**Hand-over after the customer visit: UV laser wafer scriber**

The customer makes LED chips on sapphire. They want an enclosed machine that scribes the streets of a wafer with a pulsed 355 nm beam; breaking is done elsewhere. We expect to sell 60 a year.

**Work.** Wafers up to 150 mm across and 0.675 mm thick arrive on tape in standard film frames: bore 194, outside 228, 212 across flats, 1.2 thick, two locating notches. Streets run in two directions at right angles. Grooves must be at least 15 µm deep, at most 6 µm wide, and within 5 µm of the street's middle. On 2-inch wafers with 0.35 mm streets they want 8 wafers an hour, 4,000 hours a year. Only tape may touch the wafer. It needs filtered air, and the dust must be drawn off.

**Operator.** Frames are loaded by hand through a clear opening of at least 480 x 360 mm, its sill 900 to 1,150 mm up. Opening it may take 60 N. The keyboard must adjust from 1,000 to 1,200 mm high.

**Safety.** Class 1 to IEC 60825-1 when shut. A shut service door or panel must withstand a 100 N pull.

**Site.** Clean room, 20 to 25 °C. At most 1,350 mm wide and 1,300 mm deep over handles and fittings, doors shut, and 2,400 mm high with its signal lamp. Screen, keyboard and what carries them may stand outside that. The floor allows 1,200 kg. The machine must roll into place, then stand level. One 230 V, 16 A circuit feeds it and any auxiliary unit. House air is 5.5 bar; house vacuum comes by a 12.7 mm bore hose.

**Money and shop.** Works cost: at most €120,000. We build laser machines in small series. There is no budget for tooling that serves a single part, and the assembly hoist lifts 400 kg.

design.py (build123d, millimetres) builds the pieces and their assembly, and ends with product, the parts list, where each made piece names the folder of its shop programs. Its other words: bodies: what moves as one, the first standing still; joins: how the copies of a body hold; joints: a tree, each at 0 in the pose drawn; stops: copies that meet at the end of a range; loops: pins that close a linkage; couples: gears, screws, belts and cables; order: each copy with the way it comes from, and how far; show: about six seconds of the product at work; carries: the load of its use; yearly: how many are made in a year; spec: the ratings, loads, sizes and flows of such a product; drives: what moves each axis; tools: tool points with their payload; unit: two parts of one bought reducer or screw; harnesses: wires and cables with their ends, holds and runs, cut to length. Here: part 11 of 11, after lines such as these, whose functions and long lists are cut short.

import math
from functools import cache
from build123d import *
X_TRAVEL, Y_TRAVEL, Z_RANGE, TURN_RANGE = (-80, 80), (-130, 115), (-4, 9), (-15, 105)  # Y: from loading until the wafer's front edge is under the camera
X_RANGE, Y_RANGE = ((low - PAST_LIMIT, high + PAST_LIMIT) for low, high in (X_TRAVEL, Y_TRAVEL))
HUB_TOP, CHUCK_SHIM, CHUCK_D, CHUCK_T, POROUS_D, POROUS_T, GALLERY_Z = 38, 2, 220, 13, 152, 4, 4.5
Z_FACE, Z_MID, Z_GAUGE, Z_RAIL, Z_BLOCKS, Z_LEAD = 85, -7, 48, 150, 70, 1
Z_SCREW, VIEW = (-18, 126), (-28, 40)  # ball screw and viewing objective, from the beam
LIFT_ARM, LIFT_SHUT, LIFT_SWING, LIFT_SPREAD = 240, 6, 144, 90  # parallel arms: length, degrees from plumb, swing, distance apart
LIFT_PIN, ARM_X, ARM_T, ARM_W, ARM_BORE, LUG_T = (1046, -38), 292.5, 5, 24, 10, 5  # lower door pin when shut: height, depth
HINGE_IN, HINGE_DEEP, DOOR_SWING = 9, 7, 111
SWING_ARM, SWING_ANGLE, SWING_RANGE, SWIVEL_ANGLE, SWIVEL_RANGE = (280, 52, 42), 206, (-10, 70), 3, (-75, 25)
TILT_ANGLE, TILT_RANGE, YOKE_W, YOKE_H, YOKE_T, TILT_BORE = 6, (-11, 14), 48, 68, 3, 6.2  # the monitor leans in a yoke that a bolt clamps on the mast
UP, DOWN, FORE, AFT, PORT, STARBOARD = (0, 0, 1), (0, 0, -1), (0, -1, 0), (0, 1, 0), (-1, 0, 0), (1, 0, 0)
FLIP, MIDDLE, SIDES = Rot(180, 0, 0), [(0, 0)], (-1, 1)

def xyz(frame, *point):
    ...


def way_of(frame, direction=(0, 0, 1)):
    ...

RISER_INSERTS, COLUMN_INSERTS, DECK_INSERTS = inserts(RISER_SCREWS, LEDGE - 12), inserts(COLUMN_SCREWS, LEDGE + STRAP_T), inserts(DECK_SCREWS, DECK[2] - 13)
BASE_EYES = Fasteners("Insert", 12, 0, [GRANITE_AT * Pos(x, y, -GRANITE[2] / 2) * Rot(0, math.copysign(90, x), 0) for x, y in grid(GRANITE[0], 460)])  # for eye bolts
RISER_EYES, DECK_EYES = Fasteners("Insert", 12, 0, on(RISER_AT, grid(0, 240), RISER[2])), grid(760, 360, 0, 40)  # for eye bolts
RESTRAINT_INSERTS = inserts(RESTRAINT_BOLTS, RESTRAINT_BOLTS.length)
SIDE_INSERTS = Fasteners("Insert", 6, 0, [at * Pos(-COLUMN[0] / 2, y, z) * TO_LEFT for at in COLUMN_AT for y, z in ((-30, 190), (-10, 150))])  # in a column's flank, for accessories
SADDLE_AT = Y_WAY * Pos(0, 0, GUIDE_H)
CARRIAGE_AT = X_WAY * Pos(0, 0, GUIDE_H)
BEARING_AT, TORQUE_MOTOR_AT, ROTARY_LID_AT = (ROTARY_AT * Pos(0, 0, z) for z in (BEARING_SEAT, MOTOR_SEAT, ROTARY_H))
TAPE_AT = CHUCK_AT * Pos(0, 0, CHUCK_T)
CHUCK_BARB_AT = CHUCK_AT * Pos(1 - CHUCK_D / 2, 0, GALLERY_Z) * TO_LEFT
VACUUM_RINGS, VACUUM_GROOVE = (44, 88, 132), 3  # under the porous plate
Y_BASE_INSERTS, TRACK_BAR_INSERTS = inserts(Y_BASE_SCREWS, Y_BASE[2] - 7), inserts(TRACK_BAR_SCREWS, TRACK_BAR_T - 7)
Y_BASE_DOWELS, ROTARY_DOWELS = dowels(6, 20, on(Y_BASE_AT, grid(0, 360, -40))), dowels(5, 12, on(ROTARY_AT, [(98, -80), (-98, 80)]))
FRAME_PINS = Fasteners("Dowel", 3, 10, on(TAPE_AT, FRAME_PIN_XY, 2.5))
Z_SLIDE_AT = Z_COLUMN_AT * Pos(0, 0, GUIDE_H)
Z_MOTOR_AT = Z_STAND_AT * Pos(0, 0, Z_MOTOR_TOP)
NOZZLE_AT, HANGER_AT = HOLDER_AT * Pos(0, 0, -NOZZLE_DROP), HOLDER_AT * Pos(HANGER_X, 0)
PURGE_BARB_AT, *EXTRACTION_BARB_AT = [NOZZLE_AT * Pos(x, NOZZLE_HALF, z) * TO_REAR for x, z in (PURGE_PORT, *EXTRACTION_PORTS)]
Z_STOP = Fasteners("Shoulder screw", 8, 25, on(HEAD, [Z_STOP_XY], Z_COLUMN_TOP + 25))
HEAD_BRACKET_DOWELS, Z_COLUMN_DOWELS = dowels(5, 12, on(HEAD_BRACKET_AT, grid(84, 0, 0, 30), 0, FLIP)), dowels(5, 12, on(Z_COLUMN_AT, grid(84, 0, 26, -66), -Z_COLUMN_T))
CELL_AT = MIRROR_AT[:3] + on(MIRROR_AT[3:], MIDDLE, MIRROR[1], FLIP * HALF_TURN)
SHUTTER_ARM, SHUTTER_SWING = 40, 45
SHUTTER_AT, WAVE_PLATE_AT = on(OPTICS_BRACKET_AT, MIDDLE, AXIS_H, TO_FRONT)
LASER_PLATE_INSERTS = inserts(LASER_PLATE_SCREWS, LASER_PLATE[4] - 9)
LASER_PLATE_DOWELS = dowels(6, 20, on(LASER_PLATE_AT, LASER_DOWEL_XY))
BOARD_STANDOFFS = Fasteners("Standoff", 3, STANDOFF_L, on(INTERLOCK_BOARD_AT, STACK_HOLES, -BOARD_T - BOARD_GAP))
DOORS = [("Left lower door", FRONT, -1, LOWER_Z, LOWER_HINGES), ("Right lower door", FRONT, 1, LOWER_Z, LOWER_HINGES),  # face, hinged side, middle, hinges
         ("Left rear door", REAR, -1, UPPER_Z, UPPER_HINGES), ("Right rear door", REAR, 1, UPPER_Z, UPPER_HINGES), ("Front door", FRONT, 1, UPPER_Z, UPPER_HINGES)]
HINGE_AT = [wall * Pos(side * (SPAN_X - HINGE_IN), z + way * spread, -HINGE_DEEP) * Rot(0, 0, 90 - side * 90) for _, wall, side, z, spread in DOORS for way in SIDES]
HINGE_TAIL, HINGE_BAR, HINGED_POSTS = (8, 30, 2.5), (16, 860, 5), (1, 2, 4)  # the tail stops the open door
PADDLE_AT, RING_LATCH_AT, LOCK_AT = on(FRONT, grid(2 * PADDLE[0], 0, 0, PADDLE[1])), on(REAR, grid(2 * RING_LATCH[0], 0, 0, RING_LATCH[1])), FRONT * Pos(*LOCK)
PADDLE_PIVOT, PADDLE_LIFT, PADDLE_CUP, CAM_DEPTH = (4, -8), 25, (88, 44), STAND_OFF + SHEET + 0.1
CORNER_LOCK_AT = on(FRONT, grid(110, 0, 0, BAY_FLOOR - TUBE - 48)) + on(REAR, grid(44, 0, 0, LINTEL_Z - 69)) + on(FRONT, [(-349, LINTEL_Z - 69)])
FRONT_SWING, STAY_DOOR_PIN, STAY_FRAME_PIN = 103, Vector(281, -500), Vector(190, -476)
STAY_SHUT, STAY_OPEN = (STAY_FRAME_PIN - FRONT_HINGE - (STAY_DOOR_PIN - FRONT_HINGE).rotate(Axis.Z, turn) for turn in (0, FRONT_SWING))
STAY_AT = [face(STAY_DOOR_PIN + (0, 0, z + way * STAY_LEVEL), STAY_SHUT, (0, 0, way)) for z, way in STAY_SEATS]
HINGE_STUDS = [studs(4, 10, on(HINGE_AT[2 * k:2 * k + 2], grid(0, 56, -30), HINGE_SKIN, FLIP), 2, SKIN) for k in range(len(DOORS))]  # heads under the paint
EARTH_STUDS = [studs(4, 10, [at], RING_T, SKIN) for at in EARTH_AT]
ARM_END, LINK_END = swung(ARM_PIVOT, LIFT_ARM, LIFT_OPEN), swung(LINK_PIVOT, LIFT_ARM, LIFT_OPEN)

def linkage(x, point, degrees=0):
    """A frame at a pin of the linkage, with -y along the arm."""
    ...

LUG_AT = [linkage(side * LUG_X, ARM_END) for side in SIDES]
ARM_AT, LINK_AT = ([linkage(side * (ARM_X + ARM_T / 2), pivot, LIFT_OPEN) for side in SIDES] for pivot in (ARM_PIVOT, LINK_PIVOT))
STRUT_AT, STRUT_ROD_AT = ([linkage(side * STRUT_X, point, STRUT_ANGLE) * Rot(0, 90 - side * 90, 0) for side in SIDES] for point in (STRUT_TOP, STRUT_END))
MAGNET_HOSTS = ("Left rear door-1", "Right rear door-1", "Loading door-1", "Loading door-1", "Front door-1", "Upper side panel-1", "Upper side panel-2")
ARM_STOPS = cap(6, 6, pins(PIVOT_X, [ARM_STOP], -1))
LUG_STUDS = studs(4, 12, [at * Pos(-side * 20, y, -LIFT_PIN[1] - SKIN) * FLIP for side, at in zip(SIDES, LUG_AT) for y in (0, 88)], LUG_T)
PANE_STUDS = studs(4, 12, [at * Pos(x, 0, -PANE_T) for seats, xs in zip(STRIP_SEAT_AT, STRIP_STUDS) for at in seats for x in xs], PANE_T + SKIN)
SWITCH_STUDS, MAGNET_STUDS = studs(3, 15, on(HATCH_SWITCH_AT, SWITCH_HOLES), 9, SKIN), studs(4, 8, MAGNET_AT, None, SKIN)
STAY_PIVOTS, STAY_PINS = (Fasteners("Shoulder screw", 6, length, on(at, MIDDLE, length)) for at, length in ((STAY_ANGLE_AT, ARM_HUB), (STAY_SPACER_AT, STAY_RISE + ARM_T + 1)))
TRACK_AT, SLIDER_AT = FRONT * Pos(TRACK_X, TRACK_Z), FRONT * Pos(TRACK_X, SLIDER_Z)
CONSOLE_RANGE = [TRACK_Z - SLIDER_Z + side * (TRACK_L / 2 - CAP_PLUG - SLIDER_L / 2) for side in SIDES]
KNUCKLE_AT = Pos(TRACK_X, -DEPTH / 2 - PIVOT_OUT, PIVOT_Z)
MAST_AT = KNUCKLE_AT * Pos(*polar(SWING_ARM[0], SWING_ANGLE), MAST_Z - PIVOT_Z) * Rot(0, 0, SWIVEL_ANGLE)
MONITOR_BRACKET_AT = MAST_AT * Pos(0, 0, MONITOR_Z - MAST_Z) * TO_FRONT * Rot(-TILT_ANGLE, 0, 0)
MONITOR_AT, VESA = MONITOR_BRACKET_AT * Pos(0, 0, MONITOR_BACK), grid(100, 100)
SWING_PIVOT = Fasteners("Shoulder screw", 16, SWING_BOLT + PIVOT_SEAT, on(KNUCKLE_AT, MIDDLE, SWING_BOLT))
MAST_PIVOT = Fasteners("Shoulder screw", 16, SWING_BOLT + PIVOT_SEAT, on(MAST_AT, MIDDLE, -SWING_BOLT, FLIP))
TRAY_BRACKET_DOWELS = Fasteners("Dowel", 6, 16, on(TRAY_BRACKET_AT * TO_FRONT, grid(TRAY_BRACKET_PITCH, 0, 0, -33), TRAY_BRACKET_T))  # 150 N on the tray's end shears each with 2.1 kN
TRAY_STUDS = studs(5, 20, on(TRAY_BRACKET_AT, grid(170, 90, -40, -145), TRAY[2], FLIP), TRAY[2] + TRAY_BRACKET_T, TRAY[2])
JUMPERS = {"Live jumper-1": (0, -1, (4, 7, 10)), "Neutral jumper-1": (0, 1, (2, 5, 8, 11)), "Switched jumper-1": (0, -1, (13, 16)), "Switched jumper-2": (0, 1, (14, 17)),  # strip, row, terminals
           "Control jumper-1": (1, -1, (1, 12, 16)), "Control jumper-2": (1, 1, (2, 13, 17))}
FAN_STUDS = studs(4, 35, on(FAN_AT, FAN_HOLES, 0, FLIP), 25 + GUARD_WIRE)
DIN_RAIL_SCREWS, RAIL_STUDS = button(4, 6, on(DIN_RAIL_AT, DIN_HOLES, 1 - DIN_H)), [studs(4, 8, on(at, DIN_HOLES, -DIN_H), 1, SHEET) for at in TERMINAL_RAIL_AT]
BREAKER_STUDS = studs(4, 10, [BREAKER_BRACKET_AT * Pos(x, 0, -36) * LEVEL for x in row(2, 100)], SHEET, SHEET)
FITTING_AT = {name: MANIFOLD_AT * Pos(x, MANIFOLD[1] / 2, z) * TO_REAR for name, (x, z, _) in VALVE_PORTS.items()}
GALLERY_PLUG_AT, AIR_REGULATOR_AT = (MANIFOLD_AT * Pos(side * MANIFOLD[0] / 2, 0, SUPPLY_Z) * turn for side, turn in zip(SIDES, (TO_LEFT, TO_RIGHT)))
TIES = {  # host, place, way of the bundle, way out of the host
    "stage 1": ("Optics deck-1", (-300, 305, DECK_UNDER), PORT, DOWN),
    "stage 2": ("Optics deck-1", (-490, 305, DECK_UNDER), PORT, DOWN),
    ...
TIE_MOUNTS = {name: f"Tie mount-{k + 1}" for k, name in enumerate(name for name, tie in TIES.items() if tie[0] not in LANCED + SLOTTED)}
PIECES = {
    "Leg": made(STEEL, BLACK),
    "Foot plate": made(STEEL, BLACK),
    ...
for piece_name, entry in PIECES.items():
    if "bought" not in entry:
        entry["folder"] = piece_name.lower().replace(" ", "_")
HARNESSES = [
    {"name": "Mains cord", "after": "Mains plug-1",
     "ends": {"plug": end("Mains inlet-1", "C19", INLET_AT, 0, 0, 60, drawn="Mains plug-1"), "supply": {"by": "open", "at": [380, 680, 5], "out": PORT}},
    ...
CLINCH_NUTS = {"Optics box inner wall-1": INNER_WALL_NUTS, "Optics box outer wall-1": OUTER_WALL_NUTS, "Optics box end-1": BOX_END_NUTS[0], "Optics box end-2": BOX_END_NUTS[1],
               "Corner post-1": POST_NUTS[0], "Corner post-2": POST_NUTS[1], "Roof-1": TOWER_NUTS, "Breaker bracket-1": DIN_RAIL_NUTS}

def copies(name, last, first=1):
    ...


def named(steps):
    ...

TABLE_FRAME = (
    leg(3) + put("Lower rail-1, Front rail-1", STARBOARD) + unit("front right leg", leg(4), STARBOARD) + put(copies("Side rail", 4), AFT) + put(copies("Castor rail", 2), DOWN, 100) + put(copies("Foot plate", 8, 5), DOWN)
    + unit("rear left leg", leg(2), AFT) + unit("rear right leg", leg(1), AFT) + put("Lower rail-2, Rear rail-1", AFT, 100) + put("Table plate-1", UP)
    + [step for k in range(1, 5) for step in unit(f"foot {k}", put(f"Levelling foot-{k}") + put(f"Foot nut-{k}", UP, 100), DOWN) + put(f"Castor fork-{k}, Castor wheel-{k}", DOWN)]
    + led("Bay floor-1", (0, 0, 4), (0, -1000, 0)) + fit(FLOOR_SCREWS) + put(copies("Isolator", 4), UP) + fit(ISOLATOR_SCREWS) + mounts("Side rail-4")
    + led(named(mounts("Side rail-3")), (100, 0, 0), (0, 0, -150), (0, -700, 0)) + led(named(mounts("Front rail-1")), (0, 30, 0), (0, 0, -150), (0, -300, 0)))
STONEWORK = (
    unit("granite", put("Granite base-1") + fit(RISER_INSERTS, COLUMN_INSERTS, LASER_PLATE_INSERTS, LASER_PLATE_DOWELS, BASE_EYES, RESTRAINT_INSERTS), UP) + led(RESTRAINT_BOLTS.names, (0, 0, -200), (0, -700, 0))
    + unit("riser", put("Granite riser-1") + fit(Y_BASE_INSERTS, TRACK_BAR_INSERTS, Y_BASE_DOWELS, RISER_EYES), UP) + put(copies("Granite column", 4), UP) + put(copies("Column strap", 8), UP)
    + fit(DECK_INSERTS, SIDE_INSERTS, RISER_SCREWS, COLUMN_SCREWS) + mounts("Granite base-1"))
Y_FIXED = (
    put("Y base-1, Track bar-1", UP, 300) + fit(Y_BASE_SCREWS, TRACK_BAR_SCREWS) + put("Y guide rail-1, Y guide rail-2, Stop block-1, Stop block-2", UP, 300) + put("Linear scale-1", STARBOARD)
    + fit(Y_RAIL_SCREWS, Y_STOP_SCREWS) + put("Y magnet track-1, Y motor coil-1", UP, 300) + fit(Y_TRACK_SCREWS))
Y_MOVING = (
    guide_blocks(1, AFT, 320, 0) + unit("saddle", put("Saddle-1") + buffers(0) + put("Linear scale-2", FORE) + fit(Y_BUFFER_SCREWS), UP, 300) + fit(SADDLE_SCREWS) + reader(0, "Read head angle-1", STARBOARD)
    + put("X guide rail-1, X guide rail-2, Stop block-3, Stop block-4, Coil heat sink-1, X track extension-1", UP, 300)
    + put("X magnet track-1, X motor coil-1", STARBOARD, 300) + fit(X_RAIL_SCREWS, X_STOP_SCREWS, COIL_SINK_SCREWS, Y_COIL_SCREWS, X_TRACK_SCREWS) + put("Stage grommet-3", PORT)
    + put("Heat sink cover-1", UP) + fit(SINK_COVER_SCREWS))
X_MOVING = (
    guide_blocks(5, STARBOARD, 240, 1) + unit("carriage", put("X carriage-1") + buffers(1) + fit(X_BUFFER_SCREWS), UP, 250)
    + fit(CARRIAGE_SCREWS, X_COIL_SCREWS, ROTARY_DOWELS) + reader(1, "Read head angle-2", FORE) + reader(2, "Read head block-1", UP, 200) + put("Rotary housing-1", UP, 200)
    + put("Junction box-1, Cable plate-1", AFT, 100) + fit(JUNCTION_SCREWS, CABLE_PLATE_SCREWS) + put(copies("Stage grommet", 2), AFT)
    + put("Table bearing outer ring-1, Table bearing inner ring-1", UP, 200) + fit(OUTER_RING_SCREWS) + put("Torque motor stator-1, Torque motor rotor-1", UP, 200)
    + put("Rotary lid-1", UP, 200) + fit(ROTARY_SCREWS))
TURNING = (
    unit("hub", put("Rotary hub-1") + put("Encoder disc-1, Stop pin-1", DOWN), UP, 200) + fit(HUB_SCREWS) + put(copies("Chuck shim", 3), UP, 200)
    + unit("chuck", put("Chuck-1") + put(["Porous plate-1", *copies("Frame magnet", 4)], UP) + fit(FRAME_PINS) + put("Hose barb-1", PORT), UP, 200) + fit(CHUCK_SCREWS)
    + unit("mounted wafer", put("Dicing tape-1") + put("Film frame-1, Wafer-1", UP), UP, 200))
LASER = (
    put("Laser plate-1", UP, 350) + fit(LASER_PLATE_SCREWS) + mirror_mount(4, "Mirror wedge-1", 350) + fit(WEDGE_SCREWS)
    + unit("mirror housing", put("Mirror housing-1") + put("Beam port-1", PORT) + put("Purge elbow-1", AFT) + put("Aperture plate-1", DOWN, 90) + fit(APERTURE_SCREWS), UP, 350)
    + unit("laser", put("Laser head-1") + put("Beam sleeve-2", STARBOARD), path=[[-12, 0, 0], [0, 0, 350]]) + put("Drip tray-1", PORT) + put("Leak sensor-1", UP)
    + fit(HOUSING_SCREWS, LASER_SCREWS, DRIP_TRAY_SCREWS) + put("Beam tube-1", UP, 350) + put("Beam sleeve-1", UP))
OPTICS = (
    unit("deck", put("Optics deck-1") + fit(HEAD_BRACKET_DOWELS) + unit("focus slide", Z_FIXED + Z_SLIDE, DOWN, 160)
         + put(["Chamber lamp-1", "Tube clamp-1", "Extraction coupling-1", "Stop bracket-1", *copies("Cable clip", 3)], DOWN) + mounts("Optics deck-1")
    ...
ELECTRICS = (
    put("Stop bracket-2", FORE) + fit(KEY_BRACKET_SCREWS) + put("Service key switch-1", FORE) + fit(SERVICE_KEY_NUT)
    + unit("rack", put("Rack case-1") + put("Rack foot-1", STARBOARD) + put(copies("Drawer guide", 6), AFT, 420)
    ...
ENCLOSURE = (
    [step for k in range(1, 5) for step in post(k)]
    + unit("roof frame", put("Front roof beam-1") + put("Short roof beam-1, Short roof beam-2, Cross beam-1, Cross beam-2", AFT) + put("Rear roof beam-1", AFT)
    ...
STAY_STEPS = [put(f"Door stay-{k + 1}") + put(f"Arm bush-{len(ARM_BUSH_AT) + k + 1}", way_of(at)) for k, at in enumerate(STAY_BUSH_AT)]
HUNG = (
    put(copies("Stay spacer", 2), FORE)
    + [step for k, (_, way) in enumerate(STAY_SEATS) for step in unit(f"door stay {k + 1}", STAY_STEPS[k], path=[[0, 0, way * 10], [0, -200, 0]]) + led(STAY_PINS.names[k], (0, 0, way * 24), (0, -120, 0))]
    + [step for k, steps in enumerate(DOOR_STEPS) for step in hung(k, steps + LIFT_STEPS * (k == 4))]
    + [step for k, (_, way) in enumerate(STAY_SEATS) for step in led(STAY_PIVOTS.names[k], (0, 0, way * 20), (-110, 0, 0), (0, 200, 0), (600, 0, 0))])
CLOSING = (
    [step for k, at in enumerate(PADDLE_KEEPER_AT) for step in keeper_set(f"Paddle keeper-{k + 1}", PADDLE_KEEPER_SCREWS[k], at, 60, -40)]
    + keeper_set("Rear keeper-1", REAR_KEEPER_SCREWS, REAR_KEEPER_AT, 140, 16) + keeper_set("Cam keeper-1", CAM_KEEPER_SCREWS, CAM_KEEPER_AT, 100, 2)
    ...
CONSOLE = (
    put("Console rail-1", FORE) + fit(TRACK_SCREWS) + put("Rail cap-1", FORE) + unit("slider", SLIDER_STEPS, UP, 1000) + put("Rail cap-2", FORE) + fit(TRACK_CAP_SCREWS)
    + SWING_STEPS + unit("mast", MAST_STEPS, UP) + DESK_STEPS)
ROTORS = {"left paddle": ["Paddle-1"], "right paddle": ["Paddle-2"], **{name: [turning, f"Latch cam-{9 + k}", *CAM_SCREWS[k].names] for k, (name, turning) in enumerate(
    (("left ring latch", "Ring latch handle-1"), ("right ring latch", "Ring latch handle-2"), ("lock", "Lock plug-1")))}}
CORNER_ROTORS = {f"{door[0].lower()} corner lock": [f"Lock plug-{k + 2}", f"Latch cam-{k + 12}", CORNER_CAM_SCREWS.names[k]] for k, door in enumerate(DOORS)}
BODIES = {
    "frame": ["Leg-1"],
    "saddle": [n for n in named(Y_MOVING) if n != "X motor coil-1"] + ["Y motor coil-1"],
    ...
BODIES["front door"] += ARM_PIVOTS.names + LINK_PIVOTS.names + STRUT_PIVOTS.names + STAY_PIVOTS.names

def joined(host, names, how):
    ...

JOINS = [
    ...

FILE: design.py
    *joined("Leg-3", "Lower rail-1, Front rail-1, Side rail-1, Side rail-3", "weld"), *joined("Leg-4", "Lower rail-1, Front rail-1, Side rail-2, Side rail-4", "weld"),
    *[join for k in range(1, 5) for join in joined(f"Leg-{k}", f"Foot plate-{k}, Leg cap-{k}", "weld")],
    *[join for k in (1, 2) for join in joined(f"Side rail-{k}", copies("Castor rail", 2), "weld") + joined(f"Castor rail-{k}", f"Foot plate-{k + 4}, Foot plate-{k + 6}", "weld")],
    *[join for beam in ("Front roof beam-1", "Rear roof beam-1") for join in joined(beam, copies("Short roof beam", 2) + copies("Cross beam", 2), "weld")],
    *joined("Table plate-1", "Front rail-1, Rear rail-1", "weld"),
    # stitch-welded sheet, discharge-welded studs, and clinch studs, nuts and standoffs
    *joined("Recess frame-1", "Front door-1, Left pivot plate-1, Right pivot plate-1", "weld"), *joined("Rack bezel-1", copies("Bezel liner", 2), "weld"),
    *joined("Rack case-1", ["Rack foot-1", *copies("Drawer guide", 6)], "weld"), ["Power face-1", "Power shelf-1", "weld"], *joined("Fan face-1", ["Drive shelf-1", *FAN_STUDS[0].names], "weld"),
    *joined("Loading door-1", PANE_STUDS[0].names + LUG_STUDS[0].names, "weld"), *joined("Recess frame-1", SWITCH_STUDS[0].names, "press"), *joined("Power shelf-1", BREAKER_STUDS[0].names, "press"),
    *[join for door, (fixed, _) in zip(DOORS * 2, HINGE_STUDS + EARTH_STUDS) for join in joined(f"{door[0]}-1", fixed.names, "press")],
    *joined("Power shelf-1", RAIL_STUDS[0][0].names, "press"), *joined("Control shelf-1", RAIL_STUDS[1][0].names, "press"),
    *[[stud, host, "press"] for stud, host in zip(MAGNET_STUDS[0].names, MAGNET_HOSTS)], *joined("Board stand-1", BOARD_STANDOFFS.names, "press"),
    *[join for host, nuts in CLINCH_NUTS.items() for join in joined(host, nuts.names, "press")], *[[f"Hinge bar-{n + 1}", f"Corner post-{k}", "weld"] for n, k in enumerate(HINGED_POSTS)],
    *[[f"Catch strike-{k + 1}", host, "weld"] for k, host in enumerate(["Left rear door-1", "Right rear door-1", *sorted(copies("Upper side panel", 2) * 2), "Front door-1"])],
    *[[f"Panel stiffener-{k}", f"Upper side panel-{k}", "weld"] for k in (1, 2)],
    # inserts and dowels bonded into the granite with epoxy
    *[join for each in (RISER_INSERTS, COLUMN_INSERTS, LASER_PLATE_INSERTS, LASER_PLATE_DOWELS, BASE_EYES, RESTRAINT_INSERTS) for join in joined("Granite base-1", each.names, "glue")],
    *[join for each in (Y_BASE_INSERTS, TRACK_BAR_INSERTS, Y_BASE_DOWELS, RISER_EYES) for join in joined("Granite riser-1", each.names, "glue")],
    *[[name, f"Granite column-{k // 2 + 1}", "glue"] for each in (DECK_INSERTS, SIDE_INSERTS) for k, name in enumerate(each.names)],
    *[["Granite base-1", name, "rests"] for name in copies("Isolator", 4)],
    ["Leak sensor-1", "Drip tray-1", "glue"],
    *[[f"Bumper-{k + 1}", host, "glue"] for k, host in enumerate(["Front rail-1"] * 2 + ["Rear rail-1"] * 2 + ["Front rail-1"] + ["Recess frame-1"] * 2)],
    ["Linear scale-1", "Y base-1", "glue"], ["Linear scale-2", "Saddle-1", "glue"], ["Torque motor stator-1", "Rotary housing-1", "glue"], ["Torque motor rotor-1", "Rotary hub-1", "glue"],
    *joined("Chuck-1", ["Porous plate-1", *copies("Frame magnet", 4)], "glue"), *joined("Dicing tape-1", "Film frame-1, Wafer-1", "glue"), ["Dicing tape-1", "Chuck-1", "rests"],  # vacuum and the magnets hold it down
    *[[f"Seat plate-{k + 1}", stand, "glue"] for k, stand in enumerate([*copies("Periscope block", 3), "Mirror stand-1", "Mirror wedge-1"])],
    *[[f"{name}-{k + 1}", f"Mirror cell-{k + 1}", "glue"] for k in range(len(CELL_AT)) for name in ("Mirror", "Cell ball")], ["Wave plate-1", "Wave plate cell-1", "glue"], ["Encoder disc-1", "Rotary hub-1", "glue"],
    *joined("X carriage-1", ROTARY_DOWELS.names, "press"), *joined("Optics deck-1", HEAD_BRACKET_DOWELS.names, "press"), *joined("Head bracket-1", Z_COLUMN_DOWELS.names, "press"),
    ["Stop pin-1", "Rotary hub-1", "press"], *joined("Chuck-1", FRAME_PINS.names, "press"), *joined("Swing arm-1", copies("Pivot bush", 2), "press"), *joined("Keyboard tray-1", TRAY_STUDS[0].names, "press"),
    *[join for k in (1, 2) for join in joined(f"Lift arm-{k}", f"Arm bush-{k}, Arm bush-{k + 2}", "press") + joined(f"Lift link-{k}", f"Link bush-{k}, Arm bush-{k + 4}", "press")],
    *[[*named(steps)[::-1], "press"] for steps in STAY_STEPS],
    *joined("Upper side panel-1", copies("Side latch", 4), "snap"), *joined("Upper side panel-2", copies("Side latch", 8, 5), "snap"),
    ["Paddle housing-1", "Left lower door-1", "snap"], ["Paddle housing-2", "Right lower door-1", "snap"], ["Cable bushing-1", "Control panel-1", "snap"],
    ["Network socket-1", "Services panel-1", "snap"], ["Regulator knob-1", "Vacuum regulator-1", "press"], ["Mains plug-1", "Mains inlet-1", "press"],  # the plug holds by its contacts, and pulls out
    ["Gauge dial-1", "Vacuum gauge-1", "glue"], *joined("Vacuum gauge-1", "Gauge needle-1, Gauge glass-1", "press"),
    *joined("Power face-1", "Chiller outlet-1, Service outlet-1, Interlock socket-1", "snap"), *joined("Power face-1", copies("Pilot lamp", 6), "snap"),
    *joined("DIN rail-1", "Main breaker-1, Branch breaker-1, Branch breaker-2", "snap"), *joined("DIN rail-2", "Contactor-1, Terminal strip-1", "snap"), ["Terminal strip-2", "DIN rail-3", "snap"],
    *[[name, f"Terminal strip-{k + 1}", "press"] for name, (k, _, _) in JUMPERS.items()],  # they hold by their contacts, and pull out
    ["Console stop pin-1", "Knuckle-1", "press"], *joined("Console mast-1", copies("Console stop pin", 3, 2) + TRAY_BRACKET_DOWELS.names, "press"), ["Pivot cap-1", "Swing arm-1", "press"],
    *[[mount, TIES[name][0], "glue"] for name, mount in TIE_MOUNTS.items()], ["Light seal-1", "Left rear door-1", "glue"], ["Light seal-2", "Control panel-1", "glue"],
    *[[f"Edge guard-{k + 1}", host, "glue"] for k, host in enumerate(("Drive shelf-1", "Control shelf-1", "Rack case-1"))],
    ["Deck grommet-1", "Optics box inner wall-1", "press"], ["Deck grommet-2", "Head hood-1", "press"],  # rubber, squeezed in by hand
    *[[f"Stage grommet-{k + 1}", host, "press"] for k, host in enumerate(("Junction box-1", "Cable plate-1", "Coil heat sink-1"))],
    ["Mouse pad-1", "Keyboard tray-1", "glue"], ["Keyboard-1", "Keyboard tray-1", "rests"], ["Mouse-1", "Mouse pad-1", "rests"], ["Port cap-1", "Optics box lid-1", "rests"],
    *[[f"Flowmeter float-{k}", f"Flowmeter-{k}", "rests"] for k in (1, 2)],
]


def joint(name, kind, parent, child, at, axis, span=None, **more):
    return {"name": name, "type": kind, "on": parent, "moves": child, "at": xyz(at), "axis": list(axis), **({"range": list(span)} if span else {}), **more}


JOINTS = [
    joint("y axis", "slide", "frame", "saddle", SADDLE_AT, AFT, Y_RANGE),
    joint("x axis", "slide", "saddle", "carriage", CARRIAGE_AT, STARBOARD, X_RANGE),
    joint("theta", "hinge", "carriage", "chuck", BEARING_AT, UP, TURN_RANGE),
    joint("z axis", "slide", "frame", "head", Z_SLIDE_AT, UP, Z_RANGE),
    joint("z screw", "hinge", "frame", "z screw", Z_MOTOR_AT, UP),
    joint("shutter", "hinge", "frame", "shutter", SHUTTER_AT, FORE, (0, SHUTTER_SWING)),
    joint("wave plate", "hinge", "frame", "wave plate", WAVE_PLATE_AT, FORE, (0, 90)),
    *[joint(name.lower(), "hinge", "frame", name.lower(), HINGE_AT[2 * k], (0, 0, side), (0, DOOR_SWING if k < 4 else FRONT_SWING), after={latch: PADDLE_LIFT if k < 2 else 90, f"{name.lower()} corner lock": 90})
      for k, ((name, _, side, *_), latch) in enumerate(zip(DOORS, ROTORS))],
    *[joint(latch, "hinge", DOORS[k][0].lower(), latch, PADDLE_AT[k] * Pos(0, *PADDLE_PIVOT), PORT, (0, PADDLE_LIFT), holds_by="hand") for k, latch in enumerate(list(ROTORS)[:2])],
    *[joint(latch, "hinge", door[0].lower(), latch, at, way_of(at, (0, 0, door[2])), (0, 90), holds_by=[fixed, ROTORS[latch][0]])
      for latch, door, at, fixed in zip(list(ROTORS)[2:], DOORS[2:], [*RING_LATCH_AT, LOCK_AT], ("Ring latch cup-1", "Ring latch cup-2", "Lock barrel-1"))],
    *[joint(lock, "hinge", door[0].lower(), lock, at, way_of(at, (0, 0, -door[2])), (0, 90), holds_by=[f"Lock barrel-{k + 2}", f"Lock plug-{k + 2}"])
      for k, (lock, door, at) in enumerate(zip(CORNER_ROTORS, DOORS, CORNER_LOCK_AT))],
    joint("loading door", "hinge", "front door", "lift arms", ARM_AT[1], PORT, (-LIFT_SWING, 0), holds_by=["Gas spring barrel-2", "Gas spring rod-2"]),
    joint("door pin", "hinge", "lift arms", "loading door", LUG_AT[1], PORT),
    *[joint(f"stay pivot {k + 1}", "hinge", "front door", f"door stay {k + 1}", at, UP) for k, at in enumerate(STAY_AT)],
    *[j for k in (0, 1) for j in (
        joint(f"link pivot {k + 1}", "hinge", "front door", f"lift link {k + 1}", LINK_AT[k], PORT),
        joint(f"spring pivot {k + 1}", "hinge", "front door", f"gas spring barrel {k + 1}", STRUT_AT[k], PORT),
        joint(f"spring stroke {k + 1}", "slide", f"gas spring barrel {k + 1}", f"gas spring rod {k + 1}", STRUT_AT[k] * Pos(0, -120), way_of(STRUT_AT[k], FORE)))],
    joint("console height", "slide", "frame", "slider", SLIDER_AT, UP, CONSOLE_RANGE, holds_by=["Clamp lever-1", "Console rail-1"]),
    joint("console swing", "hinge", "slider", "swing arm", KNUCKLE_AT, UP, SWING_RANGE, holds_by=["Wave washer-1", *SWING_PIVOT.names]),
    joint("console swivel", "hinge", "swing arm", "console", MAST_AT, UP, SWIVEL_RANGE, holds_by=["Wave washer-2", *MAST_PIVOT.names]),
    joint("monitor tilt", "hinge", "console", "monitor", MONITOR_BRACKET_AT, way_of(MAST_AT, PORT), TILT_RANGE, holds_by=["Monitor bracket-1", "Console mast-1"]),
]

LOOPS = [loop for k, side in enumerate(SIDES) for loop in (
    {"between": [f"lift link {k + 1}", "loading door"], "at": xyz(linkage(side * ARM_X, LINK_END)), "axis": STARBOARD},
    {"between": [f"gas spring rod {k + 1}", "lift arms"], "at": xyz(STRUT_ROD_AT[k]), "axis": STARBOARD})]
LOOPS += [{"between": [f"door stay {k + 1}", "frame"], "type": "slot", "at": xyz(at, STAY_SHUT.length, 0, ARM_T / 2), "axis": UP, "along": way_of(at, STARBOARD)} for k, at in enumerate(STAY_AT)]
STOPS = [{"joint": name, "at": at, "between": between.split(", ")} for name, at, between in (
    ("y axis", Y_RANGE[0], "Buffer-1, Stop block-1"), ("y axis", Y_RANGE[1], "Buffer-2, Stop block-2"),
    ("x axis", X_RANGE[0], "Buffer-3, Stop block-3"), ("x axis", X_RANGE[1], "Buffer-4, Stop block-4"),
    ("z axis", Z_RANGE[0], "Nut arm-1, Z column-1"), ("z axis", Z_RANGE[1], f"Nut arm-1, {Z_STOP.names[0]}"),
    ("loading door", 0, f"Lift arm-2, {ARM_STOPS.names[1]}"), ("loading door", -LIFT_SWING, "Loading door-1, Bumper-6"),
    *((door[0].lower(), DOOR_SWING, f"Hinge door leaf-{2 * k + 1}, Hinge frame leaf-{2 * k + 1}") for k, door in enumerate(DOORS[:4])),
    ("front door", FRONT_SWING, f"Door stay-1, {STAY_PINS.names[0]}"),
    ("console height", CONSOLE_RANGE[0], "Console slider-1, Rail cap-1"), ("console height", CONSOLE_RANGE[1], "Console slider-1, Rail cap-2"))]

product = {
    "name": "UV laser wafer scriber",
    "yearly": 60,
    "pieces": PIECES,
    "bodies": BODIES,
    "joins": JOINS,
    "joints": JOINTS,
    "loops": LOOPS,
    "stops": STOPS,
    "couples": [{"follows": "z screw", "drive": "z axis", "ratio": -360 / Z_LEAD, "between": ["Z ball screw-1", "Z ball nut-1"], "unit": True}],
    "drives": [
        {"joint": "y axis", "by": ["Y magnet track-1", "Y motor coil-1"], "rated": 58, "peak": 173, "speed": 300, "brake": False},
        {"joint": "x axis", "by": ["X magnet track-1", "X motor coil-1"], "rated": 28, "peak": 83, "speed": 300, "brake": False},
        {"joint": "theta", "by": ["Torque motor stator-1", "Torque motor rotor-1"], "rated": 4, "peak": 10, "speed": 180, "brake": False},
        {"joint": "z axis", "by": ["Z motor case-1", "Z ball screw-1"], "rated": 300, "peak": 600, "speed": 10, "brake": True},
        {"joint": "shutter", "by": ["Shutter solenoid-1", "Shutter shaft-1"], "rated": 0.03, "peak": 0.08, "speed": 1500, "brake": False},
        {"joint": "wave plate", "by": ["Wave plate motor-1", "Wave plate cell-1"], "rated": 0.15, "peak": 0.2, "speed": 360, "brake": False},
    ],
    "tools": [{"on": "Chuck-1", "at": xyz(TAPE_AT), "payload_kg": 0.5}],
    "carries": [{"on": ["Keyboard tray-1"], "newtons": 150}],
    "harnesses": HARNESSES,
    "order": TABLE_FRAME + ELECTRICS + STONEWORK + Y_FIXED + Y_MOVING + X_MOVING + TURNING + LASER + OPTICS + ENCLOSURE + HUNG + CLOSING + CONSOLE,
    "show": [
        {"move": {"loading door": -LIFT_SWING}, "seconds": 1.1},
        {"move": {"x axis": VIEW[0], "y axis": VIEW[1], "z axis": 8}, "seconds": 0.7},
        {"move": {"y axis": -20, "x axis": -72, "z axis": 0}, "seconds": 0.8},
        {"move": {"shutter": SHUTTER_SWING}, "seconds": 0.1},
        {"move": {"x axis": 72}, "seconds": 0.6},
        {"move": {"y axis": 20}, "seconds": 0.2},
        {"move": {"x axis": -72}, "seconds": 0.6},
        {"move": {"theta": 90, "wave plate": 45}, "seconds": 0.6},
        {"move": {"x axis": 72}, "seconds": 0.6},
        {"move": {"shutter": 0}, "seconds": 0.1},
        {"move": {"x axis": 0, "y axis": Y_TRAVEL[0], "theta": 0, "z axis": 8}, "seconds": 0.9},
        {"move": {"loading door": 0}, "seconds": 1.1},
    ],
    "spec": {
        "grams": 1075000,
        "wafer": 150, "volts": 230, "watts": 1400, "bar": 5.5, "range_c": [20, 25],
        "flows": [  # chuck vacuum, nozzle purge and debris extraction: at the work, and through the manifold
            {"of": "air", "bar": -0.5, "in": xyz(TAPE_AT, VACUUM_RINGS[0] / 2, 0, -POROUS_T - VACUUM_GROOVE / 4), "out": xyz(CHUCK_BARB_AT, 0, 0, 10), "bore": 1.4},
            {"of": "air", "bar": 0.5, "in": xyz(PURGE_BARB_AT, 0, 0, 10), "out": xyz(NOZZLE_AT, 0, 0, 1), "bore": 2.5},
            *[{"of": "air", "bar": -0.15, "in": xyz(NOZZLE_AT, 0, -7, 1), "out": xyz(at, 0, 0, 10), "bore": 3.5} for at in EXTRACTION_BARB_AT],
            {"of": "air", "bar": -0.5, "in": xyz(FITTING_AT["chuck"], 0, 0, 10), "out": xyz(FITTING_AT["from regulator"], 0, 0, 10), "bore": 3.5},
            {"of": "air", "bar": 2, "in": xyz(AIR_REGULATOR_AT, 0, 0, 3), "out": xyz(FITTING_AT["purge"], 0, 0, 10), "bore": 3.5},
            {"of": "air", "bar": -0.8, "in": xyz(FITTING_AT["extraction"], 0, 0, 10), "out": xyz(FITTING_AT["vacuum"], 0, 0, 10), "bore": 5.5},
        ],
        "mates": [["Chuck-1", "wafer chuck 150", xyz(TAPE_AT), UP], ["Film frame-1", "film frame 150"], ["Wafer-1", "wafer 150"],
                  ["Monitor bracket-1", "VESA 100", xyz(MONITOR_AT), way_of(MONITOR_AT)], ["Z motor stand-1", "NEMA 17 mount"]],
    },
}
